**Hand-over after the visit to a maker of packing cells**

The customer builds carton-packing cells and sells them to small and medium food and parts factories. They want a compact six-axis robot arm for table mounting, to load cartons with a vacuum tool. They expect 600 a year. It should be a middle-priced industrial machine: dependable, without show.

What it must do:
- Carry 8 kg at the tool face, tool included, and reach 901 mm from the base's turning axis to the wrist centre.
- Turn at least 250°/s in the three main joints, 400°/s in the next two and 600°/s at the tool.
- Turn at least 200° each way at the base, 180° each way in the forearm, and bend the wrist 120° each way.
- Enter small cartons: with the wrist straight, the last 140 mm must pass a 140 mm square opening.
- Stand beside a second arm: at most 300 mm wide above the mounting plate when it faces forward.
- Weigh at most 75 kg with its mounting plate.
- Hold its load when power fails, and know its position after a weekend switched off.
- Survive a joint running into its end at full speed with full load.

What it must fit:
- Foot: four M12 bolts on a 160 mm square. The cell's stand has six M8 threads, in two rows 284 mm apart, pitch 130 mm.
- Tool: ISO 9409-1-31.5-4-M5.
- A bought controller in its own cabinet, 200 V, 2.5 kW, joined by one power and one signal cable at the rear.
- Fifteen 1 A tool wires, one Ethernet line and two air lines must reach the forearm with nothing hanging outside.

It works indoors in dry carton dust, to IP40.

The maker has machining centres, lathes, sheet-metal and welding shops, a paint line and assembly benches. Foundries, forges, moulders, extruders, platers, board makers and the usual drive and bearing catalogues supply the rest.

---

## What 8 kg at full stretch asks

I place the shoulder axis (J2) 100 mm ahead of the base axis and make both arms 400 mm long. The forearm axis runs 30 mm above the elbow, so the reach is 100 + 400 + √(400² + 30²) = 901 mm. The tool face lies 80 mm further out.

Stretched level, the load alone puts 8 × 9.81 × 0.88 = 69 N m on J2. The links bring that to an estimated 160 to 170 N m, to be confirmed by weighing. This joint sizes the robot.

## Keeping it under 300 mm wide and 140 mm at the wrist

| Choice | Option | Result |
|---|---|---|
| J2 motor | On the joint axis, outside the cheek | 96 + 128 mm on one side and 129 on the other: 353 mm, too wide |
| | **Inside the shoulder, with a belt** | 258 mm over the covers |
| Wrist motors | J5 motor on its axis | 42 + 86 + 60 = 188 mm, too wide for the carton |
| | **131 mm back in the forearm, with belts** | 120 mm wide |
| Joint support | Link hung on one reducer | Its bearing takes all the tilt, and the harness must share the reducer's bore |
| | **Fork: reducer left, bearing right** | Tilt becomes a pair of forces; the harness has its own passage |
| J1 motor | Under the reducer | Stands where the harness must rise |
| | **Upright in a box behind the column** | Leaves the axis free |

In the J2 fork, the reducer's output face and the support bearing are 108 mm apart. Even if all of J1's 519 N m peak passed through as tilt, the bearing would see 519 / 0.108 = 4.8 kN. It is rated at 15 kN.

## Six drives

Each joint has a servo motor with a spring-applied brake and absolute encoder, a toothed belt and a strain wave reducer. Slotted motor plates tension the belts.

| Joint | Motor | Total ratio | Load to hold | Rated / peak | Speed |
|---|---|---|---|---|---|
| J1 | 1,000 W | 120 | acceleration only | 206 / 519 N m | 294°/s |
| J2 | 750 W | 120 | 160–170 N m (est.) | 178 / 433 | 300 |
| J3 | 400 W | 100 | 60–70 (est.) | 82 / 178 | 360 |
| J4 | 150 W | 75 | 6.3 from the load alone, wrist bent square | 16.6 / 50 | 450 |
| J5 | 100 W | 78.6 | 6.3 from the load alone | 16.6 / 34 | 450 |
| J6 | 100 W | 50 | load's offset only | 9.4 / 30 | 720 |

With each joint turning alone, no motor exceeds 6,000 rpm. At J2 the motor could give 2.4 × 120 × 0.7 = 202 N m, so the reducer sets the limit. J1's larger unit would give more margin, but its 175 mm flange does not fit J2's 152 mm cheek, and it weighs 7.3 kg against 4.3. The thin margin stays open: if weighing uses it up, the links must get lighter or the cheek wider. J2's brake holds 2.4 × 120 = 288 N m.

J6 is driven across the J5 axis by a short shaft and mitre gears. Bending the wrist therefore also turns the tool, and the controller must correct for it.

## Links and pieces

The links are hollow; motors, belts and cables lie inside them or under their covers. At 600 a year, sand castings with cores suit them: milling closed rooms from solid wastes metal and time, and dies for such undercut shapes would not pay back. Iron would break the mass limit. It weighs 2.7 times as much, and the estimated 8.3 kg in hand would be gone after 5 kg of castings.

The upper arm's waist is a tube about 116 mm across with 6 mm walls. J2's peak gives 433 N m / 54 cm³ = 8 MPa there, so stiffness and casting set the wall.

| Pieces | Material | Process and what it asks |
|---|---|---|
| Base, arms 1 to 5, arm 3 extension | aluminium A356, ordered as T6 | sand cast, milled; 1° draft, 2 mm stock |
| Side, centre and rear covers | ABS V0 | injection moulded; even walls, rounded inside corners |
| Top covers | steel DC01 | laser-cut, powder coated |
| Bottom plate, cable plates, brackets, gland plate, belt guard | steel DC01 | laser-cut, bent where needed, zinc plated |
| Connector, sub and user plates, inspection cover | stainless 304 | laser-cut, tapped where needed |
| Motor, mounting and transport plates | mild steel S235 | laser-cut, then drilled where needed |
| Stop dogs | steel C45 | laser-cut, hardened |
| Stop pads | urethane, Shore D 60 | cut from sheet |
| Trunnions, wrist cartridge, bearing cap | aluminium 7075-T6 | turned, drilled, anodised |
| Cable sleeves | acetal | bored, then turned thin |
| Tool flange, cross shaft | stainless 303 | turned, milled |
| Battery and lamp boards | FR4 | etched, placed |

Motors, reducers, belts, pulleys, gears, bearings, connectors and screws are bought.

## Stopping a joint that turns more than once

J1 turns 240° each way, so a fixed block cannot stop it. A pin in the reducer's flange pushes a loose steel dog along a groove in the link until it meets a urethane pad. J4 has the same in small. J2 and J3 have urethane blocks on a rib that land in notches of the cheek; J2 has such a rib on both sides. The wrist head lands on a urethane tube. J6 carries no cable and needs no stop. Castings back the pads and blocks, so their own screws do not take the blow.

## One harness through four joints

The harness rises through J1's reducer, passes the hollow trunnions of J2 and J3, and goes through J4 in a sleeve with a 17.5 mm bore. Between joints it is tied or clipped to metal. Across J1 and J4 its wires lie loose in a braid, free along the axis for 330 and 230 mm. That gives 240° / 0.33 m = 730°/m and 200° / 0.23 m = 870°/m, against the 1,000°/m that its screened pairs bear.

A lithium cell in the base keeps the encoders' turn counts. A screwed-on plug links the brake lines; a brake release unit takes its place when someone must move the arm by hand.

## Building and servicing it

1. Fit the J1 reducer and its belt in the base, then screw on arm 1 from inside.
2. Lower arms 2 and 3 into their forks, one after the other. For each, push in the reducer from the left, reach its output screws through the open right bore, then close that bore with bearing and trunnion.
3. Build J4 in the extension, dowel it to arm 3 and add the forearm.
4. Thread and clip the harness while the base's box is empty. Only then slide in the J1 motor, since it blocks the clip screws.
5. Fit the wrist and its motors, plug in the panels, pin and calibrate the zeros, and close the covers.

The belts of J2, J3, J5 and J6 are reached under the side covers. J4's lies inside the extension and J1's has the harness running through its loop, so these two take longer to change. Changing the harness means taking out the J1 motor.

## Check against the brief

- **Reach 901 mm:** met.
- **8 kg:** to be tested; by estimate J2 has 8 to 18 N m in hand. Each 100 mm that the load's centre lies beyond the tool face costs 7.8 N m, so long tools must not be held at full stretch.
- **Speeds:** met at all joints but J4; the slowest main joint, J1, makes 294°/s (250 asked), J5 450 (400), the tool 720 (600). J4 is geared for 450°/s but is to be tested: it needs an estimated 0.69 N m at its reducer and has 0.48 × 1.5 = 0.72. The belt's loss can use that up, so its ratio must rise toward 1.8: 0.86 N m and still 400°/s. Test it cold.
- **Ranges:** met; 240°, 200° and 135° each way, for 200°, 180° and 120°.
- **Carton opening:** met; 120 mm wide and about 90 high, for 140.
- **Width:** met; 258 mm of 300 over the shoulder covers, facing forward.
- **Mass:** to be weighed; an estimated 66.7 kg with the plate.
- **Holding without power, keeping position:** met; J2's brake holds 288 N m against 170, J3's 130 against 70, and six encoders at under 1 mA use under 0.4 Ah of the AA cell's 2 Ah in 65 hours.
- **Run-in at full speed:** not met at J4, nor at J1 while its motor pushes on; to be tested at the other joints. A J2 block has 9.9 cm³ and takes about 120 J at 35 % squeeze, while the estimate is 154 J. Alone it would be squeezed further than I like, and the upper arm would then pass the shoulder's top cover by less than 1 mm. So the upper arm has a rib with two such blocks on each side, both cheeks have notches for them, and two blocks land together either way. They take about 240 J, against 154 + 170 × 0.0105 / 0.092 = 173 J with the arm's weight over the squeeze. The motor's push at J2's peak adds 433 × 0.0105 / 0.092 = 49 J, which makes 222 J. That leaves little, so a run-in at 300°/s must confirm it; failing that, J2's driver must cut its torque too. J3's block takes about 80 J, against 50 + 248 × 0.007 / 0.092 = 69 J; J5's tube is still to be worked out. By the same measure J1's pad, with 17.6 cm³, takes about 213 J, against 196 + 519 × 0.305 = 354 J with the motor's push. J4's, with 1.26 cm³, takes about 15 J, against 15 + 50 × 0.116 = 21 J. Longer pads would gain little, since the motor then pushes further. So the drivers of both must cut their torque as the joint leaves its range, and a run-in must show that they do so in time. Even then J1 has 17 J in hand and J4, at 15 + 6.3 × 0.116 = 16 J, none: J4 must be slowed to 400°/s, for 13 J, and J1 to 270°/s, for 165 J.
- **Foot, stand, tool face, 200 V, 2.5 kW and two cables at the rear:** met; M12 on 160 mm, M8 rows 284 mm apart at 130 mm pitch, M5 on 31.5 mm, 2,500 W of motors, one power and one signal socket.
- **Tool lines inside:** met; 15 wires, two Ethernet pairs and two air tubes run inside to arm 4.
- **IP40:** to be tested; the covers have no gaskets, and any seam that takes a 1 mm wire needs one.
- **Dependable:** not shown; reducer, belt and harness life must be worked out for the packing cycle.
- **Middle price:** not costed; quotes are needed before release.

One limit stays with the controller: the forearm can reach the base, and a rolled forearm can touch the upper arm near J3's lower end. Joint combinations must be limited there.

design.py (build123d, millimetres) builds the pieces and their assembly, and ends with product, the parts list, where each made piece names the folder of its shop programs. Its other words: bodies: what moves as one, the first standing still; joins: how the copies of a body hold; joints: a tree, each at 0 in the pose drawn; stops: copies that meet at the end of a range; couples: gears, screws, belts and cables; followers: pushed along until they touch; order: each copy with the way it comes from, and how far; show: about six seconds of the product at work; stands: false if it is held, hung or bolted down; mounted: what a wall, door or bench holds; yearly: how many are made in a year; spec: the ratings, loads, sizes and flows of such a product; drives: what moves each axis; tools: tool points with their payload; harnesses: wires and cables with their ends, holds and runs, cut to length; tolerances: datums, sizes and fits that matter, by piece. Part 1 of 5:

FILE: design.py
"""Six-axis compact robot arm, 901 mm reach, 8 kg payload: forked cast links, belt-driven strain wave joints, moulded covers."""

import math
from collections import namedtuple
from functools import cache
from types import SimpleNamespace

from build123d import *


# ---------------------------------------------------------------- axes
MOUNT_THICK = 20  # the plate that the foot is bolted to
J2_FORWARD, J2_HEIGHT = 100, 472
UPPER_ARM = 400  # J2 to J3
J4_RISE = 30  # J3 to J4
FOREARM = 400  # J3 to the wrist centre
FLANGE_REACH = 80  # wrist centre to the tool face
POSE = {"J1": -10, "J2": -17, "J3": -16, "J4": 0, "J5": -57, "J6": 0}  # from upper arm upright, forearm level
RANGE = {"J1": (-240, 240), "J2": (-158, 65), "J3": (-61, 202), "J4": (-200, 200), "J5": (-135, 135), "J6": (-360, 360)}
OVERRUN = {"J1": 1, "J2": 2, "J3": 2, "J4": 1, "J5": 1}  # degrees past its range at which each joint meets urethane

# Each link has its own frame: x forward, y to the left, z up, with all axes at zero.
BASE = Pos(0, 0, MOUNT_THICK)
ARM1 = BASE * Rot(0, 0, POSE["J1"])
ARM2 = ARM1 * Pos(J2_FORWARD, 0, J2_HEIGHT) * Rot(0, -POSE["J2"], 0)
ARM3 = ARM2 * Pos(0, 0, UPPER_ARM) * Rot(0, -POSE["J3"], 0)
EXTENSION = ARM3 * Pos(0, 0, J4_RISE)
ARM4 = EXTENSION * Pos(FOREARM, 0, 0) * Rot(POSE["J4"], 0, 0)
ARM5 = ARM4 * Rot(0, -POSE["J5"], 0)
TOOL = ARM5 * Rot(POSE["J6"], 0, 0)
J2_AT, J3_AT, CENTRE = (J2_FORWARD, J2_HEIGHT), (0, UPPER_ARM), (0, 0)

# ---------------------------------------------------------------- shop sizes
DRAFT = 1.0  # degrees, from the parting plane of each casting
STOCK = 2  # on cast faces that are machined
LEAD_IN, BACK_FACE = 0.5, 3  # chamfer of a fit; width of the back-facing cutter
EDGE_BREAK = 0.3  # on every square edge round a milled face, seat or counterbore
PILOT_PLAY = 0.04  # off the diameter of a spigot
RING_PRESS, SMALL_RING_PRESS, RING_PLAY = 0.035, 0.01, 0.03  # one ring of each bearing is pressed to its shoulder, the other slides
PIN_PRESS = 0.02
PITCH = {3: 0.5, 4: 0.7, 5: 0.8, 6: 1.0, 8: 1.25, 12: 1.75}
TAP_DRILL = {3: 2.5, 4: 3.3, 5: 4.2, 6: 5.0, 8: 6.8, 12: 10.2}
CLEARANCE = {3: 3.4, 4: 4.5, 5: 5.5, 6: 6.6, 8: 9, 12: 13.5}
HEAD = {3: (5.5, 2.5), 4: (7, 3), 5: (8.5, 4), 6: (10, 5), 8: (13, 6), 12: (18, 10)}  # ISO 4762: head and key
BUTTON = {3: (5.7, 1.65, 2), 4: (7.6, 2.2, 2.5), 5: (9.5, 2.75, 3), 8: (14, 4.4, 5)}  # ISO 7380: head, height and key
WASHER = {4: (4.3, 9, 0.8), 5: (5.3, 10, 1), 6: (6.4, 11, 1.6), 12: (13, 20, 2)}  # ISO 7089; from M6, ISO 7092
LOCK_WASHER = (4.1, 7.6, 0.9)  # DIN 127 B, M4
WAYS = {"+X": (1, 0, 0), "-X": (-1, 0, 0), "+Y": (0, 1, 0), "-Y": (0, -1, 0), "+Z": (0, 0, 1), "-Z": (0, 0, -1)}
SIDES = (("+Y", 1), ("-Y", -1))
STANDING = (Align.CENTER, Align.CENTER, Align.MIN)

# Machined features. side: the way the face looks; level and top: coordinates along that axis; points: the other two coordinates.
Flat = namedtuple("Flat", "side level top centre size radius")  # a faced patch, cut from top down to level
Bore = namedtuple("Bore", "side level top centre d inner fit", defaults=(False,))  # inner: what is open in its floor
BackFace = namedtuple("BackFace", "side level d through centre", defaults=(CENTRE,))  # a seat for screw heads behind a wall, reached through its bore
Window = namedtuple("Window", "side level top centre size radius turn", defaults=(0,))  # an opening whose walls are milled
Holes = namedtuple("Holes", "side level points d depth kind slant", defaults=("drill", Location()))  # drill, ream, counterbore, tap, tap through; slant: the frame of a slanted face
Groove = namedtuple("Groove", "side level top r heading width sweep")  # an arc about the axis, to each side of its heading
Notch = namedtuple("Notch", "side level top r heading width")  # cut into a rim from outside; a pin laid in the notches of both links sets a joint's zero


def spot(side, level, u=0, v=0):
    return Vector({"X": (level, u, v), "Y": (u, level, v), "Z": (u, v, level)}[side[1]])


def on(side, level, point=CENTRE, turn=0):
    """A place on a face, with z pointing out of it."""
    return Location(Plane(spot(side, level, *point), spot(side, 0, *polar(1, turn)), WAYS[side]))


def polar(r, angle, centre=CENTRE):
    return centre[0] + r * math.cos(math.radians(angle)), centre[1] + r * math.sin(math.radians(angle))


def ring(pcd, count, centre=CENTRE, turn=0):
    return [polar(pcd / 2, turn + (k + 0.5) * 360 / count, centre) for k in range(count)]


def both(*points):
    """Each point and its mirror image across the first axis."""
    return [(u, s * v) for u, v in points for s in ((1, -1) if v else (1,))]


def turned(points, centre, turn):
    return [polar(v, turn + 90, polar(u, turn, centre)) for u, v in points]


def mouths(holes, grip=0):
    """The places of the screws in these holes, over a piece of that thickness."""
    return [holes.slant * on(holes.side, holes.level, p) * Pos(0, 0, grip) for p in holes.points]


def seen_from(place, holes):
    """The holes' centres in the plane of a piece that lies on them."""
    return [tuple((place.inverse() * p).position)[:2] for p in mouths(holes)]


def lean(half):
    return half * math.tan(math.radians(DRAFT))


def drilled_depth(holes):
    return holes.depth + 2.5 * PITCH[holes.d] if holes.kind == "tap" else holes.depth


# ---------------------------------------------------------------- drives
Reducer = namedtuple("Reducer", "name ratio od flange pcd count screw body depth out_z bore shaft out_d out_pcd out_count out_screw in_d stub in_pcd in_screw grams sunk", defaults=(0,))
R1 = Reducer("flanged hollow unit 40, 80 to 1, 206 N m, bore 46", 80, 175, 14, 158, 12, 6, 140, 40, 30, 46, 55, 118, 88, 12, 6, 64, 8, 55, 4, (5200, 1600, 470), 6.2)
R2 = Reducer("rear-flange high-torque hollow unit 32, oil filled, 100 to 1, 178 N m, bore 36", 100, 142, 11, 132, 12, 5, 115, 3, 54.5, 36, 44, 97, 72, 12, 5, 54, 7, 45, 4, (1800, 2200, 285))
R3 = Reducer("rear-flange high-torque hollow unit 25, 80 to 1, 82 N m, bore 29", 80, 110, 9, 102, 12, 4, 90, 3, 45.5, 29, 35, 76, 57, 12, 4, 42, 6, 35.5, 3, (910, 1000, 140))
R4 = Reducer("flanged hollow unit 20, 50 to 1, 25 N m, bore 21", 50, 95, 8, 84, 12, 3, 74, 25.5, 19, 21, 26, 62, 46, 8, 4, 34, 6, 27.5, 3, (940, 290, 85), 3.2)
R5 = Reducer("flat high-torque unit 17, 50 to 1, 21 N m, input shaft 8", 50, 70, 6, 63, 8, 3, 56, 4, 23, 0, 12, 48, 36, 8, 3, 8, 10, 0, 0, (235, 240, 27))
R6 = R5._replace(name="flat unit 17, 50 to 1, 16 N m, long input shaft 8", depth=7, out_z=20, out_pcd=30, out_count=12, stub=37, grams=(235, 240, 48))

Key = namedtuple("Key", "width length sunk proud")  # DIN 6885 A; depths of the keyways in shaft and hub
Motor = namedtuple("Motor", "watts torque frame corner stator brake encoder pilot pcd screw shaft stub amps grams key leads", defaults=(None, False))  # leads: in place of sockets
M1 = Motor(1000, 3.2, 80, 102, 76, 36, 25, 70, 90, 5, 19, 33, 5.0, (1650, 600, 650, 120), Key(6, 14, 3.5, 2.8))
M2 = Motor(750, 2.4, 80, 102, 67, 36, 25, 70, 90, 5, 19, 27, 4.2, (1400, 520, 620, 120), M1.key, True)
M3 = Motor(400, 1.3, 60, 80, 64, 34, 22, 50, 70, 4, 14, 20, 2.6, (850, 260, 380, 80), Key(5, 12, 3, 2.3), True)
M4 = Motor(150, 0.48, 40, 54, 58, 24, 16, 30, 46, 4, 8, 20, 1.6, (350, 90, 180, 40))
M5 = Motor(100, 0.32, 40, 54, 46, 24, 16, 30, 46, 4, 8, 20, 1.0, (270, 70, 180, 40))  # J5 and J6
KEY_END = 1.5  # from a keyway to the shaft's end
MOTOR_FLANGE, MOTOR_PLATE, PLATE_THREAD, SHAFT_FLAT, TAKE_UP = 6, 4, 8.3, 0.5, 1

Profile = namedtuple("Profile", "name pitch back land groove mouth root corner flange tooth")
HTD5 = Profile("HTD 5M", 5, 1.17, 0.57, 2.16, 3.25, 3.05, 1.48, 1.5, ((0.58, 1.94), (1.07, 1.61), (1.44, 0.97), (1.6, 0)))
HTD3 = Profile("HTD 3M", 3, 0.8, 0.38, 1.28, 2, 1.84, 0.88, 1, ((0.35, 1.15), (0.65, 0.94), (0.88, 0.55), (0.98, 0)))
Belt = namedtuple("Belt", "profile width teeth small large heading")  # heading: from the motor to the joint, in the belt's plane
B1 = Belt(HTD5, 15, 90, 32, 48, 0)
B2 = Belt(HTD5, 15, 104, 40, 48, 55)
B3 = Belt(HTD5, 9, 100, 32, 40, 85)
B4 = Belt(HTD3, 6, 60, 28, 42, 0)
B5 = Belt(HTD3, 6, 125, 28, 44, -10)
B6 = Belt(HTD3, 6, 117, 28, 28, 10)
PULLEY_PILOT, PULLEY_WEB = 2.5, 6


def pitch_radius(belt, teeth):
    return teeth * belt.profile.pitch / (2 * math.pi)


def pulley_length(belt):
    return belt.width + belt.profile.pitch


def span(belt):
    """The distance between the shafts at which the belt is taut."""
    r1, r2, length = pitch_radius(belt, belt.small), pitch_radius(belt, belt.large), belt.teeth * belt.profile.pitch
    free = length - math.pi * (r1 + r2)
    return (free + math.sqrt(free**2 - 8 * (r2 - r1) ** 2)) / 4


M1_AT, M4_AT, M5_AT, M6_AT = (polar(-span(b), b.heading) for b in (B1, B4, B5, B6))
M2_AT, M3_AT = polar(-span(B2), B2.heading, J2_AT), polar(-span(B3), B3.heading, J3_AT)

# Motor plates: half outline with corner radii, and slots; the motor is at the origin and the joint toward +x. slack: how far it slides toward the joint.
Plate = namedtuple("Plate", "outline slots thick slack", defaults=(MOTOR_PLATE, 1))
P1 = Plate(((44, 44, 6), (14, 72, 6), (-46, 72, 6)), both((0, 63), (-36, 63)), 6)
P2 = Plate(((62, 48, 6), (-20, 48, 12), (-38, 41, 12), (-61, 9, 6)), both((52, 40), (-52, 0)), 6)
P3 = Plate(((48, 42, 5), (-14, 42, 10), (-32, 31, 10), (-48, 8, 5)), both((39, 35), (-40, 0)))
P4 = Plate(((92, 22, 5), (66, 22, 3), (66, 44, 6), (8, 44, 6), (8, 21, 4), (-20.5, 21, 3)), both((15, 37), (58, 37)), slack=2)  # the tension screw pushes on its tongue
BELT_WINDOW, FINGER_SLOT = 58, (47, 30)  # in the J4 plate, about and beyond the joint's axis: the belt is seen, and led onto its pulley, through them
P5 = Plate(((35, 21, 5), (-35, 21, 5)), both((-28, 12), (28, 0)))

# Hollow trunnions and their slim bearings, in the right cheeks.
Trunnion = namedtuple("Trunnion", "flange pcd screw body journal race shoulder bore")
T2 = Trunnion(122, 112, 4, 102, 80, 100, 94, 68)
T3 = Trunnion(94, 87, 3, 80, 60, 78, 73, 50)
TRUNNION_FLANGE, RACE_WIDTH, RACE_FLOAT, TRUNNION_SCREWS = 6, 10, 0.5, 6  # the reducer alone locates the link along its axis
TRUNNION_PLAY = 0.16  # it lines itself up with the reducer before its screws are tightened

# At the drive's peak torque they bear 28 MPa at J1, 7 at J2, 6 at J3 and 18 at J4.
# A run-in at full speed, stretched with 8 kg, brings 196, 154, 50 and 15 J. Neighbouring links keep clear of each other over the whole squeeze.
# J1 and J4 turn more than once: a pin in the reducer's flange pushes a greased dog along a groove in the link, up to a pad
Dog = namedtuple("Dog", "joint r width thick half pin pin_length pad pad_arc heading")  # half, pad_arc: degrees; pad: its thickness
DOG1 = Dog("J1", R1.pcd / 2, 16, 22, 16, 12, 20, 15, 50, 180)
DOG4 = Dog("J4", R4.pcd / 2, 9, 15, 12, 6, 14, 8, 19, 270)
DOG_PLAY = 0.25  # on each side of the dog
PAD_SINKS = [Holes(side, level, [polar(DOG1.r, DOG1.pad_arc)], 8.5, 3, "counterbore") for side, level in (("+Z", DOG1.pad), ("-Z", 0))]  # the J1 pad lies either way up
PAD_CUTS = [PAD_SINKS[0]._replace(d=CLEARANCE[4], depth=DOG1.pad, kind="drill"), *PAD_SINKS]
# J2 and J3: a rib on the inner link's left side has a block at each end, which lands squarely in a notch of the cheek. J2 has the same on the right, as one block is too small for its run-in.
Stop = namedtuple("Stop", "joint side flank length")  # side: of the inner link; flank: from the cheek's heading to each notch's face; length: of a block
STOP_REACH, BLOCK, BLOCK_FLOOR, BLOCK_LIFT, NOTCH_ROOM = 92, (25, 15), 4, 1, 2


def stop_at(joint, k):
    return RANGE[joint][k] + (2 * k - 1) * OVERRUN[joint]


def dog_travel(dog):
    """How far the pin pushes the dog each way from the middle of its groove."""
    return stop_at(dog.joint, 1) - 180 + dog.half + math.degrees(math.asin(dog.pin / 2 / dog.r))


def dog_groove(dog, side, flange, top):
    return Groove(side, flange + dog.thick + 2 * DOG_PLAY, top, dog.r, dog.heading, dog.width, dog_travel(dog) + dog.half + dog.pad_arc)


def rib_ends(stop, cheek):
    """The middle of each end of a stop's rib, and the heading of the block that stands on it."""
    tips = [(cheek.heading - s * stop.flank - stop_at(stop.joint, k), s) for k, s in enumerate((-1, 1))]
    return [(polar(-stop.length, tip + 90 * s, polar(STOP_REACH, tip)), tip + 90 * s) for tip, s in tips]


def block_seats(stop, cheek, side="+Y"):
    s, level, long = WAYS[side][1], stop.side + BLOCK_LIFT, 24
    return [Window(side, s * level, s * (level + BLOCK[1]), polar(long / 2, heading, end), (long, 2 * BLOCK[0]), 8.5, heading) for end, heading in rib_ends(stop, cheek)]


def block_holes(stop, cheek, side="+Y"):
    middle = WAYS[side][1] * (stop.side + BLOCK_LIFT + BLOCK[1] / 2)
    return [Holes("+X", 0, [CENTRE], 4, 9, "tap", on(side, middle, end, heading)) for end, heading in rib_ends(stop, cheek)]


SLEEVE_FLANGE = 2  # of the cable sleeves in J1 and J4
SHEET, THICK_SHEET = 2, 3  # covers; tapped panels and what the harness is tied to
TIE_SCREWS, TIE_REACH = both((0, 16)), 22  # cable plates: their screws, and from these to the tie
BEND_RADIUS = 3
HEEL = BEND_RADIUS + THICK_SHEET  # from a bracket's corner to where its flats begin
SADDLE, SADDLE_FLOOR = (18, 12, 10), 3.5  # screwed mounts for cable ties
Clip = namedtuple("Clip", "d reach wrap run")  # rubber-lined P-clips: the bundle, from its axis to the screw, and the rubber round the loop and along the leg
J1_CLIP, RISER_CLIP, CLIP_BAND, CLIP_LINER = Clip(13, 14, 290, 6.21), Clip(9, 13, 283, 5.03), (12, 0.8), (14.4, 1.5)
CLIP_LEGS = 2 * CLIP_BAND[1] + 0.2


def clip_axis(clip):
    return clip.d / 2 + CLIP_LINER[1] + CLIP_BAND[1]


# ---------------------------------------------------------------- base
BASE_R, BASE_TOP, BASE_WALL, BASE_FLOOR = 95, 248, 7, 14
BOX_REAR, BOX_FRONT, BOX_TOP, BOX_BOTTOM, DECK = -202, -102, 235, 6, 241
FOOT, FOOT_HEIGHT, FOOT_SEAT, FOOT_CORNER, FOOT_BOLTS, FOOT_BLEND = 204, 18, 16.5, 22, 160, 6
FOOT_DOWELS = both((55, 90))
WAIST_Y, WAIST_LOW, WAIST_HIGH = 65, 55, 135  # the scallops over the rear bolts
BAR_HEIGHT, BAR_SCREWS, BAR_WIDTH, BAR_FACE = 150, 80, 20, 96
BAR_BOSS = (18, 72)  # behind each screw: its diameter and inner end
J1_SEAT, J1_DECK, M1_FACE = 232, 18, 154
BOTTOM_PLATE, BOTTOM_RECESS, BOTTOM_OPENING = 174, 5, 146
# The harness is clipped on the axis of J1, and to lugs in the column. Every screw faces the rear opening, and is reached while the J1 motor is out
ANCHOR, ANCHOR_AT = (28, 36, 48), (clip_axis(J1_CLIP), J1_CLIP.reach / 2)  # the bracket's foot, width and height
ANCHOR_TAPS = [Holes("-Z", 0, both((20, 10)), 4, THICK_SHEET, "tap through"), Holes("-X", 0, [(J1_CLIP.reach / 2, 39)], 5, THICK_SHEET, "tap through")]
RISER_HOLES = [Holes("-X", x, [point], 5, 12, "tap through") for x, point in ((-62, (48, 76)), (-92, (64, 182)))]
BASE_SADDLES = [Holes("-X", -62, [(-48, 76)], 4, 12, "tap through"), Holes("+Z", BASE_FLOOR, [(-118, 48)], 4, 10, "tap through")]
LUG_HIGH, LUG_REACH = 16, (20, 8, 12)  # past each screw, toward the middle
GUARD_SPAN, GUARD_HALF, GUARD_HIGH, GUARD_FOOT, GUARD_SKIRT = (-28, 44), 37, 31, 57, (-33, 3)  # the hood over the J1 motor pulley, from the motor's axis and plate
GUARD_HOLES, GUARD_SADDLE = Holes("+Z", P1.thick, both((-16, 52)), 4, P1.thick, "tap through"), Holes("+Z", GUARD_HIGH + THICK_SHEET, [(4, 14)], 4, THICK_SHEET, "tap through")
LEDGE_AT, LEDGE = (M1_AT[0] - 16, 76), (62, 44, 8)  # under each side of the J1 motor plate
EYEBOLTS, EYEBOLT_SEAT = both((-85, 82)), DECK - 1.5  # for DIN 580 M8: shank 13, collar 20, ring 36
WINDOW_AT, WINDOW, WINDOW_COVER = (18, 181), 16, (34, 34, 3)  # on the right side, for a look at the J1 belt
WINDOW_HOLES = Holes("-Y", -BAR_FACE, turned([(-12, -12), (12, 12)], WINDOW_AT, 0), 3, 5, "tap")
BASE_PORT = Holes("-Y", -BASE_R, [(9, 240)], 5, 10, "tap through")  # the grease of the J1 dog goes in here
BASE_EARTH = Holes("-X", LEDGE_AT[0] - LEDGE[0] / 2, [(70, M1_FACE - 7)], 4, 9, "tap")
J1_HOLES = Holes("+Z", J1_SEAT, ring(R1.pcd, R1.count), R1.screw, J1_DECK, "tap through")
M1_HOLES = Holes("+Z", M1_FACE, turned(P1.slots, M1_AT, 0), 4, 12, "tap through")
FOOT_HOLES = Holes("-Z", 0, both((FOOT_BOLTS / 2, FOOT_BOLTS / 2), (-FOOT_BOLTS / 2, FOOT_BOLTS / 2)), CLEARANCE[12], FOOT_HEIGHT + 2)
BOX_LID_HOLES = Holes("+Z", BOX_TOP, both((-180, 87), (-114, 87)), 4, 7, "tap")
REAR_HOLES = Holes("-X", BOX_REAR, [(y, z) for z, y in both((14, 86), (60, 86), (132, 86), (226, 86), (226, 0), (14, 0))], 4, 7, "tap")
BOTTOM_HOLES = Holes("-Z", BOTTOM_RECESS, ring(160, 4), 4, BASE_FLOOR - BOTTOM_RECESS, "tap through")
BAR_HOLES = [Holes(side, s * BAR_FACE, [(x, BAR_HEIGHT) for x in (-BAR_SCREWS / 2, BAR_SCREWS / 2)], 8, 14, "tap") for side, s in SIDES]
BASE_CUTS = [
    Flat("-Z", 0, -4, CENTRE, (FOOT + 12, FOOT + 12), 26),
    Bore("-Z", BOTTOM_RECESS, 0, CENTRE, BOTTOM_PLATE + 2, BOTTOM_OPENING),
    FOOT_HOLES, BOTTOM_HOLES,
    Holes("-Z", 0, FOOT_DOWELS, 8, 11, "ream"),
    Holes("-Z", 0, both((-54, 93)), 6, FOOT_HEIGHT + 1, "tap through"),  # to jack the foot off its dowels
    Flat("+Z", BASE_TOP, BASE_TOP + 4, CENTRE, (2 * BASE_R + 8, 2 * BASE_R + 8), 60),
    Flat("+Z", BOX_TOP, BOX_TOP + 10, (BOX_FRONT - 52, 0), (110, 2 * BASE_R + 24), 11),
    Bore("+Z", J1_SEAT, BASE_TOP, CENTRE, R1.od + 3, R1.body),
    Bore("+Z", J1_SEAT - J1_DECK, J1_SEAT, CENTRE, R1.body, R1.body, True),
    *[Flat("+Z", M1_FACE, M1_FACE + STOCK, (LEDGE_AT[0], s * 63), (64, 22), 10.5) for _, s in SIDES],
    J1_HOLES, M1_HOLES, BOX_LID_HOLES,
    Holes("+Z", DECK + 1, EYEBOLTS, 21, DECK + 1 - EYEBOLT_SEAT, "counterbore"), Holes("+Z", EYEBOLT_SEAT, EYEBOLTS, 8, 17, "tap"),
    Holes("+Z", DECK + 0.5, both((-66, 84)), 5, 10, "tap"),  # for the user's cable clamps
    Notch("+Z", BASE_TOP - 6, BASE_TOP, BASE_R - 0.5, 0, 5),
    *[BackFace("-Z", FOOT_SEAT, WASHER[12][1] + 1, FOOT_HOLES.d, point) for point in FOOT_HOLES.points],
]
FLOOR_HOLES = Holes("-Z", BOX_BOTTOM - STOCK, both((-176, 30), (-122, 30)), CLEARANCE[6], BASE_FLOOR - BOX_BOTTOM + STOCK)  # they hold it on the mill, and are plugged
BASE_JIG = [FLOOR_HOLES, REAR_HOLES, *BAR_HOLES, WINDOW_HOLES, Holes("-Y", -BAR_FACE, [WINDOW_AT], WINDOW, 13), BASE_PORT, BASE_EARTH, *RISER_HOLES, *BASE_SADDLES]
MOUNT, MOUNT_SCREWS = (300, 320, 20), both((-130, 142), (0, 142), (130, 142))
MOUNT_JIG = [Holes("+Z", MOUNT_THICK, FOOT_HOLES.points, 12, MOUNT_THICK, "tap through"), Holes("+Z", MOUNT_THICK, FOOT_DOWELS, 8, MOUNT_THICK, "ream"),
             Holes("+Z", MOUNT_THICK, MOUNT_SCREWS, CLEARANCE[8], MOUNT_THICK)]
MOUNT_CUTS = [Holes("+Z", MOUNT_THICK, MOUNT_SCREWS, 15, 9, "counterbore")]

# ---------------------------------------------------------------- arm 1, the shoulder
# A cheek and its cover are two lobes with a waist: radii, their distance, the heading from the joint, cover depth and edge, screws.
Cheek = namedtuple("Cheek", "r0 r1 length waist heading depth edge screws")


def waist_centre(cheek):
    a, b = cheek.r0 + cheek.waist, cheek.r1 + cheek.waist
    x = (a * a - b * b + cheek.length**2) / (2 * cheek.length)
    return x, math.sqrt(a * a - x * x)


CHEEK1 = Cheek(76, 79, 142, 170, 240, 33, 22, both((0, R2.pcd / 2), (142, 69)))
ARM1_SIDE, ARM1_GAP, NECK_R, ARM1_WALL = 96, 74, 94, 6
ARM1_BOTTOM, ARM1_FLOOR, ARM1_TOP, ARM1_REAR = 250, 272, 408, -54
ARM1_BROW, ARM1_NOSE, ARM1_CHIN = (52, ARM1_TOP), (75, 360), (95, ARM1_FLOOR)  # the slopes that clear arm 2 while it squeezes its stop block
BROW_FILLET = 50  # inside the brow, where the hatch cuts into it
J1_FACE, J1_PASSAGE, ARM1_HATCH = J1_SEAT + R1.out_z, 66, 100
ARM1_OPENING = 56  # half its width, under the centre cover
J2_SEAT = ARM1_SIDE - R2.flange
ARM1_ROOM, ARM1_FIXTURE, DIMPLE = 85, [(36, 287), (62, 298), (72, 324)], 5  # holes that hold it on the mill
TIE1_AT = polar(54, B2.heading, M2_AT)
J1_OUTPUT_HOLES = Holes("-Z", J1_FACE, ring(R1.out_pcd, R1.out_count), CLEARANCE[R1.out_screw], ARM1_FLOOR - J1_FACE)
J2_HOLES = Holes("+Y", J2_SEAT, ring(R2.pcd, R2.count, J2_AT, CHEEK1.heading), R2.screw, J2_SEAT - ARM1_GAP, "tap through")
M2_HOLES = Holes("+Y", ARM1_SIDE, turned(P2.slots, M2_AT, B2.heading), 4, PLATE_THREAD, "tap")
T2_HOLES = Holes("-Y", TRUNNION_FLANGE - ARM1_SIDE, ring(T2.pcd, TRUNNION_SCREWS, J2_AT, CHEEK1.heading + 30), T2.screw, 8, "tap")
TIE1_HOLES = Holes("-Y", -ARM1_SIDE, turned(TIE_SCREWS, TIE1_AT, B2.heading), 4, 7, "tap")
COVER1_HOLES = [Holes(side, s * ARM1_SIDE, turned(CHEEK1.screws, J2_AT, CHEEK1.heading), 4, 8, "tap") for side, s in SIDES]
CENTRE_COVER_HOLES = Holes("-X", ARM1_REAR, [(66, 334), (-66, 334)], 4, 8, "tap")
ARM1_LID_HOLES = Holes("+Z", ARM1_TOP, both((-28, 50), (22, 55)), 4, ARM1_WALL + 1, "tap through")
GROOVE1 = dog_groove(DOG1, "-Z", J1_SEAT + R1.flange, J1_FACE - 8)
GROOVE_ROOF = 8  # the floor is this much thicker over the groove
PAD_HOLES = Holes("-Z", GROOVE1.level, [polar(DOG1.r, DOG1.heading + s * GROOVE1.sweep) for s in (-1, 1)], 4, 9, "tap")
M2_WINDOW = Window("+Y", ARM1_SIDE - M2.stator - 1, ARM1_SIDE, M2_AT, (87, 85), 17, B2.heading)
ZERO_PIN, J2_ZERO, J3_ZERO = 5, 67, 53  # under the right covers, a pin passes the cheek into the inner link at zero, this far above the axis
TIE_EARTH = [(14, 40)]  # the earth screw of a cheek, from its cable plate
LEAD_TIES = {"J2": (-14, -54), "J3": (-26, -43)}  # where the motor's leads are tied, from the cable plate
ARM1_SADDLE = Holes("-Y", -ARM1_SIDE, turned([LEAD_TIES["J2"]], TIE1_AT, B2.heading), 4, 7.5, "tap")
ARM1_EARTH = Holes("-Y", -ARM1_SIDE, turned(TIE_EARTH, TIE1_AT, B2.heading), 4, 9, "tap")
ARM1_CUTS = [
    Flat("-Z", ARM1_BOTTOM, ARM1_BOTTOM - 4, CENTRE, (2 * NECK_R + 8, 2 * NECK_R + 8), 60),
    Bore("-Z", J1_FACE - 8, ARM1_BOTTOM, CENTRE, R1.od - 1, R1.body + 2),
    Bore("-Z", J1_FACE - 2.5, J1_FACE - 8, CENTRE, R1.body + 2, R1.out_d),
    Bore("-Z", J1_FACE, J1_FACE - 2.5, CENTRE, R1.out_d, J1_PASSAGE, True),
    Bore("-Z", J1_FACE + SLEEVE_FLANGE, J1_FACE, CENTRE, J1_PASSAGE + 2 * SLEEVE_FLANGE + 1, J1_PASSAGE),
    Bore("-Z", ARM1_FLOOR + STOCK, J1_FACE + SLEEVE_FLANGE, CENTRE, J1_PASSAGE, J1_PASSAGE, True),
    BackFace("-Z", ARM1_FLOOR, ARM1_HATCH + 2, J1_PASSAGE), J1_OUTPUT_HOLES,
    GROOVE1, PAD_HOLES, Notch("-Z", ARM1_BOTTOM + 6, ARM1_BOTTOM, BASE_R - 0.5, 0, 5),
    *[Flat(side, s * ARM1_SIDE, s * (ARM1_SIDE + STOCK), (62, 408), (238, 290), 40) for side, s in SIDES],
    Bore("+Y", J2_SEAT, ARM1_SIDE, J2_AT, R2.od + 1, R2.body),
    Bore("+Y", ARM1_GAP, J2_SEAT, J2_AT, R2.body, R2.body, True),
    J2_HOLES, M2_WINDOW, M2_HOLES._replace(points=M2_HOLES.points[:2]), M2_HOLES._replace(points=M2_HOLES.points[2:], depth=ARM1_SIDE - ARM1_ROOM, kind="tap through"),
    COVER1_HOLES[0]._replace(points=COVER1_HOLES[0].points[2:]),  # the upper two go into the reducer's flange
    Bore("-Y", T2_HOLES.level, -ARM1_SIDE, J2_AT, T2.flange + 1, T2.body),
    Bore("-Y", -ARM1_GAP, T2_HOLES.level, J2_AT, T2.body, T2.body, True),
    T2_HOLES, TIE1_HOLES, COVER1_HOLES[1], ARM1_EARTH, ARM1_SADDLE,
    Holes("-Y", -ARM1_SIDE, [polar(J2_ZERO, 90, J2_AT)], ZERO_PIN, ARM1_SIDE - ARM1_GAP + 1, "ream"),
]
NECK_CLAMPS = 121  # degrees from the front; their holes stand square to the neck
ARM1_JIG = [CENTRE_COVER_HOLES, ARM1_LID_HOLES, *[Holes(side, s * (ARM1_SIDE - DIMPLE), ARM1_FIXTURE, CLEARANCE[6], ARM1_SIDE - DIMPLE - ARM1_ROOM) for side, s in SIDES],
            *[Holes("+X", NECK_R, [(0, 290), (0, 299)], 4, 6, "tap", Rot(0, 0, s * NECK_CLAMPS)) for _, s in SIDES],  # these and the next are for the user's cable clamps
            *[Holes("+X", CHEEK1.r1 + 0.2, both((0, 90)), 4, 7, "tap", on("+Y", 0, polar(CHEEK1.length, CHEEK1.heading, J2_AT), heading)) for heading in (134, 141)]]

# ---------------------------------------------------------------- arm 2, the upper arm
CHEEK2 = Cheek(61, 61, 156, 900, 264, 30, 20, both((0, R3.pcd / 2), (156, R3.pcd / 2)))  # its cover is the same either way up
ARM2_HALF, ARM2_SIDE, ARM2_GAP, ARM2_WALL, BARREL_R = 72, 88, 67, 6, 71
WAIST_X, WAIST_Z, WAIST_R, WAIST_SWEEP, ARM2_FRONT = -8, 128, 58, 28, 48
ARM2_CROTCH = ((-100, 222), (-49, 282, 50), (22, 282, 20), (54, 204))  # the floor of the fork, clear of arm 3 while it squeezes a stop block
SCALLOP_AT, SCALLOP_SLOPE, SCALLOP_R, CREASE_Z = (-81, 224), 62, 160, 72  # the hollow in its rear edge; the line across the barrel's back
STOP2 = Stop("J2", ARM2_HALF, 38, 30)
BLOCK2_HOLES = [holes for side, _ in SIDES for holes in block_holes(STOP2, CHEEK1, side)]  # in the left rib, then in the right
ARM2_RING = 16  # the depth of the ring round the support bearing
J2_FACE, J2_WALL, J2_PASSAGE = ARM1_SIDE - R2.out_z, 10, 52
J3_SEAT = ARM2_SIDE - R3.flange
ARM2_ROOM, ARM2_FIXTURE = 76, turned(both((-13, 45)), M3_AT, B3.heading)
TIE2_AT = polar(52, B3.heading, M3_AT)
J2_OUTPUT_HOLES = Holes("+Y", J2_FACE, ring(R2.out_pcd, R2.out_count), CLEARANCE[R2.out_screw], J2_WALL)
J3_HOLES = Holes("+Y", J3_SEAT, ring(R3.pcd, R3.count, J3_AT, CHEEK2.heading), R3.screw, J3_SEAT - ARM2_GAP, "tap through")
M3_HOLES = Holes("+Y", ARM2_SIDE, turned(P3.slots, M3_AT, B3.heading), 4, PLATE_THREAD, "tap")
M3_WINDOW = Window("+Y", ARM2_SIDE - M3.stator - 1, ARM2_SIDE, M3_AT, (67, 66), 10.5, B3.heading)
T3_HOLES = Holes("-Y", TRUNNION_FLANGE - ARM2_SIDE, ring(T3.pcd, TRUNNION_SCREWS, J3_AT, CHEEK2.heading + 30), T3.screw, 7, "tap")
TIE2_HOLES = Holes("-Y", -ARM2_SIDE, turned(TIE_SCREWS, TIE2_AT, B3.heading), 4, 7, "tap")
COVER2_HOLES = [Holes(side, s * ARM2_SIDE, turned(CHEEK2.screws, J3_AT, CHEEK2.heading), 4, 8, "tap") for side, s in SIDES]
ARM2_SADDLE = Holes("-Y", -ARM2_SIDE, turned([LEAD_TIES["J3"]], TIE2_AT, B3.heading), 4, 7.5, "tap")
ARM2_EARTH = Holes("-Y", -ARM2_SIDE, turned(TIE_EARTH, TIE2_AT, B3.heading), 4, 9, "tap")
ARM2_CUTS = [
    *[Flat(side, s * ARM2_SIDE, s * (ARM2_SIDE + STOCK), (-8, 322), (150, 290), 40) for side, s in SIDES],
    Bore("+Y", J2_FACE + 2.5, ARM2_HALF, CENTRE, R2.body + 3, R2.out_d),
    Bore("+Y", J2_FACE, J2_FACE + 2.5, CENTRE, R2.out_d, J2_PASSAGE, True),
    Bore("+Y", J2_FACE - J2_WALL - STOCK, J2_FACE, CENTRE, J2_PASSAGE, J2_PASSAGE, True),  # the datum of the bearing's seat
    BackFace("+Y", J2_FACE - J2_WALL, R2.out_pcd + 12, J2_PASSAGE), J2_OUTPUT_HOLES,
    Bore("+Y", J3_SEAT, ARM2_SIDE, J3_AT, R3.od + 1, R3.body),
    Bore("+Y", ARM2_GAP, J3_SEAT, J3_AT, R3.body, R3.body, True),
    J3_HOLES, M3_WINDOW, M3_HOLES, COVER2_HOLES[0]._replace(points=COVER2_HOLES[0].points[2:]),
    *block_seats(STOP2, CHEEK1), *block_seats(STOP2, CHEEK1, "-Y"),
    Bore("-Y", RACE_WIDTH + RACE_FLOAT - ARM2_HALF, -ARM2_HALF, CENTRE, T2.race - RING_PRESS, T2.shoulder, True),
    Bore("-Y", ARM2_RING - ARM2_HALF, RACE_WIDTH + RACE_FLOAT - ARM2_HALF, CENTRE, T2.shoulder, T2.shoulder),
    Bore("-Y", T3_HOLES.level, -ARM2_SIDE, J3_AT, T3.flange + 1, T3.body),
    Bore("-Y", -ARM2_GAP, T3_HOLES.level, J3_AT, T3.body, T3.body, True),
    T3_HOLES, TIE2_HOLES, COVER2_HOLES[1], ARM2_EARTH, ARM2_SADDLE,
    Holes("-Y", -ARM2_HALF, [(0, J2_ZERO)], ZERO_PIN, 8, "ream"), Holes("-Y", -ARM2_SIDE, [polar(J3_ZERO, 90, J3_AT)], ZERO_PIN, ARM2_SIDE - ARM2_GAP + 1, "ream"),
]
ARM2_JIG = [*[Holes(side, s * (ARM2_SIDE - DIMPLE), ARM2_FIXTURE, CLEARANCE[6], ARM2_SIDE - DIMPLE - ARM2_ROOM) for side, s in SIDES],
            *[Holes("+X", CHEEK2.r1 - waist, both((along, 78)), 4, 7.5, "tap", on("-Y", 0, J3_AT, CHEEK2.heading - 90)) for along, waist in ((102, 2.5), (112, 2.2))]]  # for the user's cable clamps

# ---------------------------------------------------------------- arm 3, the elbow, and its extension
ARM3_HALF, ARM3_REAR, ARM3_FRONT, ARM3_TOP, ARM3_WALL = 65, -54, 108, 86, 5
EXTENSION_FRONT = 199
OCTAGON_REAR, OCTAGON_FRONT = (ARM3_HALF, 52, 20), (68, 55, 22)  # half width, half height, bevel
J3_FACE, J3_WALL, J3_PASSAGE = ARM2_SIDE - R3.out_z, 7, 42
J4_SEAT, M4_SEAT, EXTENSION_GRIP = 185, 141, 70
LAMP_AT, ARM3_LID = (24, 0), (104, 64)
J3_OUTPUT_HOLES = Holes("+Y", J3_FACE, ring(R3.out_pcd, R3.out_count), CLEARANCE[R3.out_screw], J3_WALL)
EXTENSION_SCREWS, EXTENSION_DOWELS = both((40, 39), (-40, 39)), [(52, 31), (-52, -31)]
ELBOW_COVER_HOLES = Holes("-X", ARM3_REAR, [(y, z) for z, y in both((-29, 54), (56, 54))], 4, 8, "tap")
ARM3_LID_HOLES = Holes("+Z", ARM3_TOP, turned(both((46, 26), (-46, 26)), LAMP_AT, 0), 4, 7, "tap through")
BRACKET_AT, BRACKET_HIGH, BRACKET_LEG = (26, 8), 40, 24  # the harness bracket reaches in through the rear opening
BRACKET_FOOT, BRACKET_SCREWS = ((28, 22, 3), (14, 22, 3), (14, BRACKET_LEG / 2, 2)), both((21, 16))
BRACKET_HOLES = Holes("-X", ARM3_REAR, turned(BRACKET_SCREWS, BRACKET_AT, 0), 4, 7, "tap")
ELBOW_AT, ELBOW_FOOT, ELBOW_SCREWS = (-15, 33), (42, 28), both((35, 8))  # the second bracket
ELBOW_TONGUES = ((37, -5), (79, -25))  # length and place: one holds the harness beside the axis of J4, the other the motor's branch
ELBOW_HOLES = Holes("-X", ARM3_REAR, turned(ELBOW_SCREWS, ELBOW_AT, 180), 4, 7, "tap")
STOP3 = Stop("J3", ARM3_HALF, 26, 20)
ARM3_EARTH = Holes("-X", ARM3_REAR, [(44, 40)], 4, 9, "tap")
GYRO_AT, GYRO, GYRO_SCREWS = (-49, -2), (16, 20, 9), both((0, 13.5))
GYRO_HOLES = Holes("-X", ARM3_REAR, turned(GYRO_SCREWS, GYRO_AT, 0), 3, 7, "tap")
ARM3_CLAMP_HOLES = Holes("-Z", -51, both((-34, 38)), 4, 7, "tap")  # for the user's cable clamps
ARM3_JIG = [ARM3_CLAMP_HOLES, *block_holes(STOP3, CHEEK2)]
ARM3_CUTS = [
    Flat("+X", ARM3_FRONT, ARM3_FRONT + 4, (0, J4_RISE), (150, 124), 26),
    Holes("+X", ARM3_FRONT, turned(EXTENSION_SCREWS, (0, J4_RISE), 0), 6, 12, "tap through"),
    Holes("+X", ARM3_FRONT, turned(EXTENSION_DOWELS, (0, J4_RISE), 0), 4, 7, "ream"),
    Holes("+X", ARM3_FRONT, turned(P4.slots, (M4_AT[0], J4_RISE), 0), 9, 12),  # for the key, to tension the J4 belt
    Bore("+Y", J3_FACE + 2.5, ARM3_HALF, CENTRE, R3.body + 3, R3.out_d),
    Bore("+Y", J3_FACE, J3_FACE + 2.5, CENTRE, R3.out_d, J3_PASSAGE, True),
    Bore("+Y", J3_FACE - J3_WALL - STOCK, J3_FACE, CENTRE, J3_PASSAGE, J3_PASSAGE, True),  # the datum of the bearing's seat
    BackFace("+Y", J3_FACE - J3_WALL, R3.out_pcd + 10, J3_PASSAGE), J3_OUTPUT_HOLES, *block_seats(STOP3, CHEEK2),
    Bore("-Y", RACE_WIDTH + RACE_FLOAT - ARM3_HALF, -ARM3_HALF, CENTRE, T3.race - RING_PRESS, T3.shoulder, True),
    Bore("-Y", 14 - ARM3_HALF, RACE_WIDTH + RACE_FLOAT - ARM3_HALF, CENTRE, T3.shoulder, T3.shoulder),
    Holes("-Y", -ARM3_HALF, [(0, J3_ZERO)], ZERO_PIN, 8, "ream"),
    Flat("-X", ARM3_REAR, ARM3_REAR - 4, (0, 22), (154, 160), 26), ELBOW_COVER_HOLES, BRACKET_HOLES, ELBOW_HOLES, ARM3_EARTH, GYRO_HOLES,
    Flat("+Z", ARM3_TOP, ARM3_TOP + 4, LAMP_AT, (ARM3_LID[0] + 2, ARM3_LID[1] + 2), 7), ARM3_LID_HOLES,
]
J4_HOLES = Holes("+X", J4_SEAT, ring(R4.pcd, R4.count), R4.screw, 9, "tap")
M4_HOLES = Holes("-X", M4_SEAT, turned(P4.slots, M4_AT, 0), 4, PLATE_THREAD, "tap")
M4_POCKET = [Window("-X", M4_SEAT, ARM3_FRONT, CENTRE, size, 5.5) for size in ((120, 50), (66, 94))]  # a cross, for the motor plate
EXTENSION_HOLES = Holes("-X", ARM3_FRONT, EXTENSION_SCREWS, CLEARANCE[6], EXTENSION_GRIP)
TENSION_HOLE = Holes("+Y", 66.5, [(M4_SEAT - MOTOR_PLATE / 2, 0)], 4, 8, "tap through")  # its screw moves the J4 motor plate
GAUGE_PORT = Holes("+Z", 54, [(150.5, M4_AT[0] / 2)], 5, 8, "tap through")  # the rod of a tension gauge reaches the J4 belt here
EXTENSION_JIG = [TENSION_HOLE, GAUGE_PORT._replace(d=TAP_DRILL[5], depth=32, kind="drill"), GAUGE_PORT]
J4_ZERO = (OCTAGON_FRONT[1], 270, 5)
EXTENSION_CUTS = [
    Flat("-X", ARM3_FRONT, ARM3_FRONT - STOCK, CENTRE, (150, 124), 26),
    *M4_POCKET, Flat("-X", M4_SEAT, M4_SEAT - 6, CENTRE, M4_POCKET[1].size, M4_POCKET[1].radius),
    M4_HOLES, EXTENSION_HOLES, Holes("-X", ARM3_FRONT, EXTENSION_DOWELS, 4, 7, "ream"),
    Flat("+X", EXTENSION_FRONT, EXTENSION_FRONT + STOCK, CENTRE, (156, 130), 26),
    Bore("+X", J4_SEAT, EXTENSION_FRONT, CENTRE, R4.od + 1, R4.body),
    Bore("+X", M4_SEAT - STOCK, J4_SEAT, CENTRE, R4.body, R4.body, True),
    J4_HOLES, Holes("+X", EXTENSION_FRONT, EXTENSION_SCREWS, 11, EXTENSION_FRONT - ARM3_FRONT - EXTENSION_GRIP, "counterbore"),
    Notch("+X", EXTENSION_FRONT - 6, EXTENSION_FRONT, *J4_ZERO),
]

# ---------------------------------------------------------------- arm 4, the forearm, from the wrist centre
ARM4_SIDE, ARM4_GAP, ARM4_BOSS_GAP, ARM4_HIGH, ARM4_WALL = 46, 41, 30, 55, 5
ARM4_REAR, ARM4_SHOULDER, ARM4_ROOT, NOSE_R, BOSS_R = -199, -100, -88, 44, 40
COVER4_DEPTH, COVER4_NOSE = 23, 14
J4_FACE, J4_WALL, J4_PASSAGE = J4_SEAT + R4.out_z - FOREARM, 7, 34
J5_SEAT, ACCESS_HOLE = 36, 56
USER_AT, USER_PLATE, USER_SEAT = (-168, 0), (54, 80), 53.5
J4_OUTPUT_HOLES = Holes("-X", J4_FACE, ring(R4.out_pcd, R4.out_count), CLEARANCE[R4.out_screw], J4_WALL)
# A gland holds the harness on this side of J4: its plate squeezes the flange of a split bush, in the sleeve's head, by 15 %
BUSH_BORE, BUSH_BODY, BUSH_FLANGE, BUSH_SEAT, GLAND, GLAND_SLOT = 10, (18, 8), (24, 5.5), 4.7, 36, 13
GLAND_HOLES = Holes("-X", J4_FACE, ring(R4.out_pcd, 4), 3, J4_WALL, "tap through")
ARM4_JIG = [Holes("-Z", -ARM4_HIGH - 1, [(-134, 0)], 4, 5, "tap")]  # for the user's cable clamp
WRIST_HOLES = [Holes(side, s * J5_SEAT, ring(R5.pcd, R5.count), R5.screw, J5_SEAT - ARM4_BOSS_GAP, "tap through") for side, s in SIDES]
M5_HOLES, M6_HOLES = (Holes(side, s * J5_SEAT, turned(P5.slots, at, 0), 4, 8, "tap through") for (side, s), at in zip(SIDES, (M5_AT, M6_AT)))
M5_BOSS = 12  # behind the upper screw of the J5 motor plate, where the opening under the user plate thins the wall
COVER4_HOLES = [Holes(side, s * ARM4_SIDE, both((-193, 48), (-91, 44), (0, 39.5), (39.5, 0)), 3, 6, "tap") for side, s in SIDES]
USER_HOLES = Holes("+Z", USER_SEAT, turned(both((23, 22), (-23, 22)), USER_AT, 0), 3, 6, "tap")
GROOVE4 = dog_groove(DOG4, "-X", J4_SEAT + R4.flange - FOREARM, ARM4_REAR)
ARM4_EARTH = Holes("+Y", ARM4_SIDE, [(-191.5, 24)], 4, 9, "tap")
ARM5_R, ARM5_TAPER, HEAD_R, J5_ZERO = 36, 14, 39, 30  # the wrist's round back, the slope of its neck, and its head; the heading of its zero pin
# The head of the wrist lands, either way, on a urethane tube whose hardened pin lies in both cheeks
WRIST_PIN, WRIST_BUFFER, BUFFER_GRIP = (12, 90), (24, 60), 0.3
J5_STOP_AT = (-(HEAD_R + WRIST_BUFFER[0] / 2) / math.sin(math.radians(stop_at("J5", 1))), 0)

J5_STOP_HOLE = Holes("+Y", ARM4_SIDE, [J5_STOP_AT], WRIST_PIN[0], 2 * ARM4_SIDE, "ream")
FORK_RIB, FORK_RIB_GAP = ((-38, 7), (-47, 7), (ARM4_ROOT - 1, 30)), 32  # on the inside of each cheek, where the head does not sweep
WRIST_WINDOWS = [Window(side, s * (J5_SEAT - 9), s * ARM4_SIDE, (M5_AT[0], 0), (46, 93), 5.5) for side, s in SIDES]  # both motors lie across here
ARM4_CUTS = [
    *[cut for (side, s), at in zip(SIDES, (M5_AT, M6_AT)) for cut in (
        Flat(side, s * ARM4_SIDE, s * (ARM4_SIDE + STOCK), (-82, 0), (270, 132), 26),
        Flat(side, s * J5_SEAT, s * ARM4_SIDE, at, (73, 44), 5.5),
        Bore(side, s * J5_SEAT, s * ARM4_SIDE, CENTRE, R5.od + 1, R5.body),  # the bearing cap lines itself up with the reducer before its screws are tightened
        Bore(side, s * ARM4_BOSS_GAP, s * J5_SEAT, CENTRE, R5.body + (s < 0), R5.body + (s < 0), s > 0))],
    *WRIST_WINDOWS, *WRIST_HOLES, M5_HOLES, M6_HOLES, *COVER4_HOLES, ARM4_EARTH, J5_STOP_HOLE,
    GROOVE4, Notch("-X", ARM4_REAR + 6, ARM4_REAR, *J4_ZERO), Notch("+Y", ARM4_GAP - 0.5, ARM4_SIDE, NOSE_R, J5_ZERO, 4),
    Flat("-X", ARM4_REAR, ARM4_REAR - 4, CENTRE, (116, 132), 26),
    Bore("-X", J4_FACE, ARM4_REAR, CENTRE, R4.out_d, J4_PASSAGE, True),
    Bore("-X", J4_FACE + SLEEVE_FLANGE, J4_FACE, CENTRE, J4_PASSAGE + 2 * SLEEVE_FLANGE + 1, J4_PASSAGE),
    Bore("-X", J4_FACE + J4_WALL + STOCK, J4_FACE + SLEEVE_FLANGE, CENTRE, J4_PASSAGE, J4_PASSAGE, True),
    BackFace("-X", J4_FACE + J4_WALL, R4.out_pcd + 9, J4_PASSAGE), J4_OUTPUT_HOLES, GLAND_HOLES,
    Flat("+Z", USER_SEAT, USER_SEAT + 3, USER_AT, (USER_PLATE[0] + 2, USER_PLATE[1] + 2), 6.5),
    USER_HOLES._replace(points=USER_HOLES.points[:2], kind="tap through"), USER_HOLES._replace(points=USER_HOLES.points[2:]),
]

# ---------------------------------------------------------------- arm 5, the wrist, and the tool flange
ARM5_HALF, HEAD_REAR, HEAD_FRONT = 28, 42, 70
FLANGE_THICK = 8
J5_FACE, J5_WALL = J5_SEAT + R5.flange - R5.out_z, 5
J6_FACE = FLANGE_REACH - FLANGE_THICK
J6_SEAT = J6_FACE - R6.out_z
CARTRIDGE_PILOT, CARTRIDGE_FLANGE = 42, (55, 4)
MITRE_MODULE, MITRE_TEETH, MITRE_FACE, MITRE_BACK, MITRE_SET_SCREW = 1, 20, 4, 20, 17
MITRE_SHIM = (8.1, 10, 1)  # chosen from 0.6 to 1.4 in steps of 0.05, for 0.05 to 0.15 of backlash
MITRE_SEAT = MITRE_BACK + MITRE_SHIM[2]
GREASE_PORT = Holes("-Z", -33.5, [(18, 9)], 5, 9, "tap through")  # the mitre gears run in 15 g of NLGI 1 lithium gear grease, put in and renewed here
ARM5_JIG = [GREASE_PORT._replace(d=TAP_DRILL[5], depth=30, kind="drill"), GREASE_PORT]
J6_ZERO = (HEAD_R - 0.5, 90, 3)
SMALL_BEARING, WRIST_BEARING = (8, 16, 5), (25, 37, 7)  # F688 and 6805
SMALL_FLANGE = (18, 1.1)  # of the F688: one lies on each end of the cartridge's bore, so the cross shaft is located both ways
CROSS_BEARINGS_END = 44
J5_OUTPUT_HOLES = Holes("+Y", J5_FACE, ring(R5.out_pcd, R5.out_count), CLEARANCE[R5.out_screw], J5_WALL)
CARTRIDGE_HOLES = Holes("-Y", -ARM5_HALF, ring(49, 4), 3, 7, "tap")
J6_HOLES = Holes("+X", J6_SEAT, ring(R6.pcd, R6.count), R6.screw, 6.8, "tap")
ARM5_CUTS = [
    *[Flat(side, s * ARM5_HALF, s * (ARM5_HALF + STOCK), CENTRE, (2 * HEAD_REAR - 1, 2 * HEAD_REAR - 1), 7) for side, s in SIDES],
    Bore("+Y", J5_FACE + 3, ARM5_HALF, CENTRE, R5.body + 2, R5.out_d),
    Bore("+Y", J5_FACE, J5_FACE + 3, CENTRE, R5.out_d, 0, True), J5_OUTPUT_HOLES,
    Holes("+Y", ARM5_HALF, [polar(NOSE_R, J5_ZERO)], 4, 5, "ream"),
    Bore("-Y", J5_FACE - J5_WALL, -ARM5_HALF, CENTRE, CARTRIDGE_PILOT, 0, True), CARTRIDGE_HOLES,
    Flat("+X", HEAD_FRONT, HEAD_FRONT + 3, CENTRE, (2 * HEAD_R + 6, 2 * HEAD_R + 6), 26),
    Bore("+X", J6_SEAT, HEAD_FRONT, CENTRE, R6.od + 1, R6.body),
    Bore("+X", J6_SEAT - R6.depth - 0.5, J6_SEAT, CENTRE, R6.body, 24, True),
    Bore("+X", 14, J6_SEAT - R6.depth - 0.5, CENTRE, 24, 24), J6_HOLES, Notch("+X", HEAD_FRONT - 4, HEAD_FRONT, *J6_ZERO),
]
# z = 0 lies on the reducer's output. The tool face is ISO 9409-1-31.5-4-M5: spigot 40 h8, recess 20 H7, pin hole 5 H7.
FLANGE_OUTLINE = ((0, 0), (24, 0), (24, -2), (24.5, -2.5), (27, -2.5), (27, -1), (38 - EDGE_BREAK, -1), (38, EDGE_BREAK - 1), (38, 1.5), (37.5, 2), (20, 2), (20, 7.5), (19.5, 8), (10.5, 8), (10, 7.5), (10, 2), (0, 2))
TOOL_HOLES = Holes("+Z", FLANGE_THICK, ring(31.5, 4), 5, FLANGE_THICK, "tap through")
TOOL_PIN = Holes("+Z", FLANGE_THICK, [(0, 31.5 / 2)], 5, FLANGE_THICK, "ream")
FLANGE_SINKS = Holes("+Z", FLANGE_THICK, [polar(R6.out_pcd / 2, a + s * 180 / R6.out_count) for a in (0, 180, 270) for s in (-1, 1)], 6, 3.5, "counterbore")  # between the tool's holes
FLANGE_CUTS = [FLANGE_SINKS._replace(d=CLEARANCE[R6.out_screw], depth=FLANGE_THICK, kind="drill"), FLANGE_SINKS, TOOL_HOLES, TOOL_PIN, Notch("-Z", 2.5, -1, *J6_ZERO)]

# ---------------------------------------------------------------- covers and panels
COVER_WALL, COVER_TAPER, COVER_BOSS, COVER_POST, COVER_LUG = 2.5, 6, 13, 8.2, 3
CENTRE_COVER = on("-X", ARM1_REAR, turn=180)
ELBOW_COVER = on("-X", ARM3_REAR, turn=180)
REAR_PLATE = on("-X", BOX_REAR, turn=180)  # seen from behind: x to the right, y up
SUB_AT, SUB_PLATE = (-43, 108), (74, 128)
SUB_HOLES = Holes("+Z", THICK_SHEET, turned(both((31, 58), (-31, 58)), SUB_AT, 0), 3, THICK_SHEET, "tap through")
POWER_AT, SIGNAL_AT, RELEASE_AT = (-45, 68), (-45, 112), (-45, 149)
ROUND_SOCKET, ROUND_SCREWS = 30, both((15.5, 15.5), (-15.5, 15.5))
Shell = namedtuple("Shell", "nose screws pins")  # IEC 60807 D-sub, three rows
SHELL_E, SHELL_A = Shell(16.8, ((12.5, 0), (-12.5, 0)), (2.3, 2, 5, 3)), Shell(25, ((16.65, 0), (-16.65, 0)), (2.3, 2, 9, 3))  # user lines; brake release
DSUB_AT = (-52, 184)
LAN_AT, LAN_THREAD, SENSOR_AT, SENSOR_HOLE = (-42, 205), 20, (-68, 205), 16  # Ethernet; the capped port of the force sensor option
USER_LAN_AT, USER_LAN_THREAD = (-11, 22), 8
AIR_AT, USER_AIR_AT, AIR_THREAD = [(-64, 33), (-40, 33)], [(6, 21), (-6, -21)], 14
BLANK_AT, BLANK_HOLE, EARTH_AT = (32, 160), 30, (8, 34)
PANEL_SADDLES = Holes("-Z", 0, [(-12, 96), (-12, 146)], 4, THICK_SHEET, "tap through")  # behind the sub plate
BATTERY_AT, BATTERY_BOARD, BATTERY_SCREWS = (32, 189), (80, 56), both((35, 23), (-35, 23))
LAMP_BOARD, LAMP_SCREWS, LENS_HOLE = (56, 28), [(23, 9), (-23, -9)], 20
LAMP_INLET = (-19, 1)  # pin 1 of each board socket
BATTERY_INLET, BATTERY_OUTLET, J1_OUTLET, GYRO_OUTLET = (14, 10), (-24, 21), (-10, 9), (16, 20)
CELL_AT = (26, -17)  # plus pin of the AA holder
CELL_HOLES = turned([(2.75, 6), (49.2, -6)], CELL_AT, 180)
BOARD, BOARD_CORNER, POST, STANDOFF_SHANK = 1.6, 2, 12, 4.2
SENSORS = ["J1", "J2", "J3", "J4", "J5", "J6", "GYRO"]
SIGNAL_NETS = [*[f"{name}_DATA{pole}" for name in SENSORS for pole in "+-"], "VIN", "GND", "SCREEN"]


def sensor_nets(name):
    """The pins of an encoder's plug, or of the gyro's."""
    return [f"{name}_DATA+", f"{name}_DATA-", "+5V", "GND", *["VBAT"] * (name != "GYRO"), "SCREEN"]


# ================================================================ modelling helpers
def outline(*corners):
    """A polygon; a third number at a corner is its radius."""
    with BuildSketch() as sketch:
        points = [c[:2] for c in corners]
        clockwise = sum(a[0] * b[1] - b[0] * a[1] for a, b in zip(points, points[1:] + points[:1])) < 0
        Polygon(*(points[::-1] if clockwise else points), align=None)
        for corner in corners:
            if len(corner) > 2:
                fillet(sketch.vertices().sort_by_distance((*corner[:2], 0))[0], corner[2])
    return sketch.sketch


def symmetric(*half):
    return outline(*half, *[(c[0], -c[1], *c[2:]) for c in half[::-1]])


def oblong(width, height, radius, centre=CENTRE, turn=0):
    with BuildSketch() as sketch:
        with Locations(centre):
            RectangleRounded(width, height, radius, rotation=turn)
    return sketch.sketch


def disc(d, centre=CENTRE):
    with BuildSketch() as sketch:
        with Locations(centre):
            Circle(d / 2)
    return sketch.sketch


def lobes(cheek, grow=0, centre=CENTRE, turn=0):
    """Two circles joined by hollow arcs."""
    a, b = cheek.r0 + cheek.waist, cheek.r1 + cheek.waist
    x, y = waist_centre(cheek)
    r0, r1 = cheek.r0 + grow, cheek.r1 + grow
    half = [(x * r0 / a, y * r0 / a), (x, y - cheek.waist + grow), (cheek.length + (x - cheek.length) * r1 / b, y * r1 / b)]
    points = turned([*[(u, -v) for u, v in half], (cheek.length + r1, 0), *half[::-1], (-r0, 0)], centre, turn)
    with BuildSketch() as sketch:
        with BuildLine():
            for k in range(0, 8, 2):
                ThreePointArc(points[k], points[k + 1], points[(k + 2) % 8])
        make_face()
    return sketch.sketch


def prism(sketch, low, high, taper=0, edge=0):
    """A sketch drawn up along z, with draft and a rounded top edge."""
    with BuildPart() as part:
        extrude(Pos(0, 0, low) * sketch, high - low, taper=taper)
        if edge:
            fillet(part.faces().sort_by(Axis.Z)[-1].edges(), edge)
    return part.part
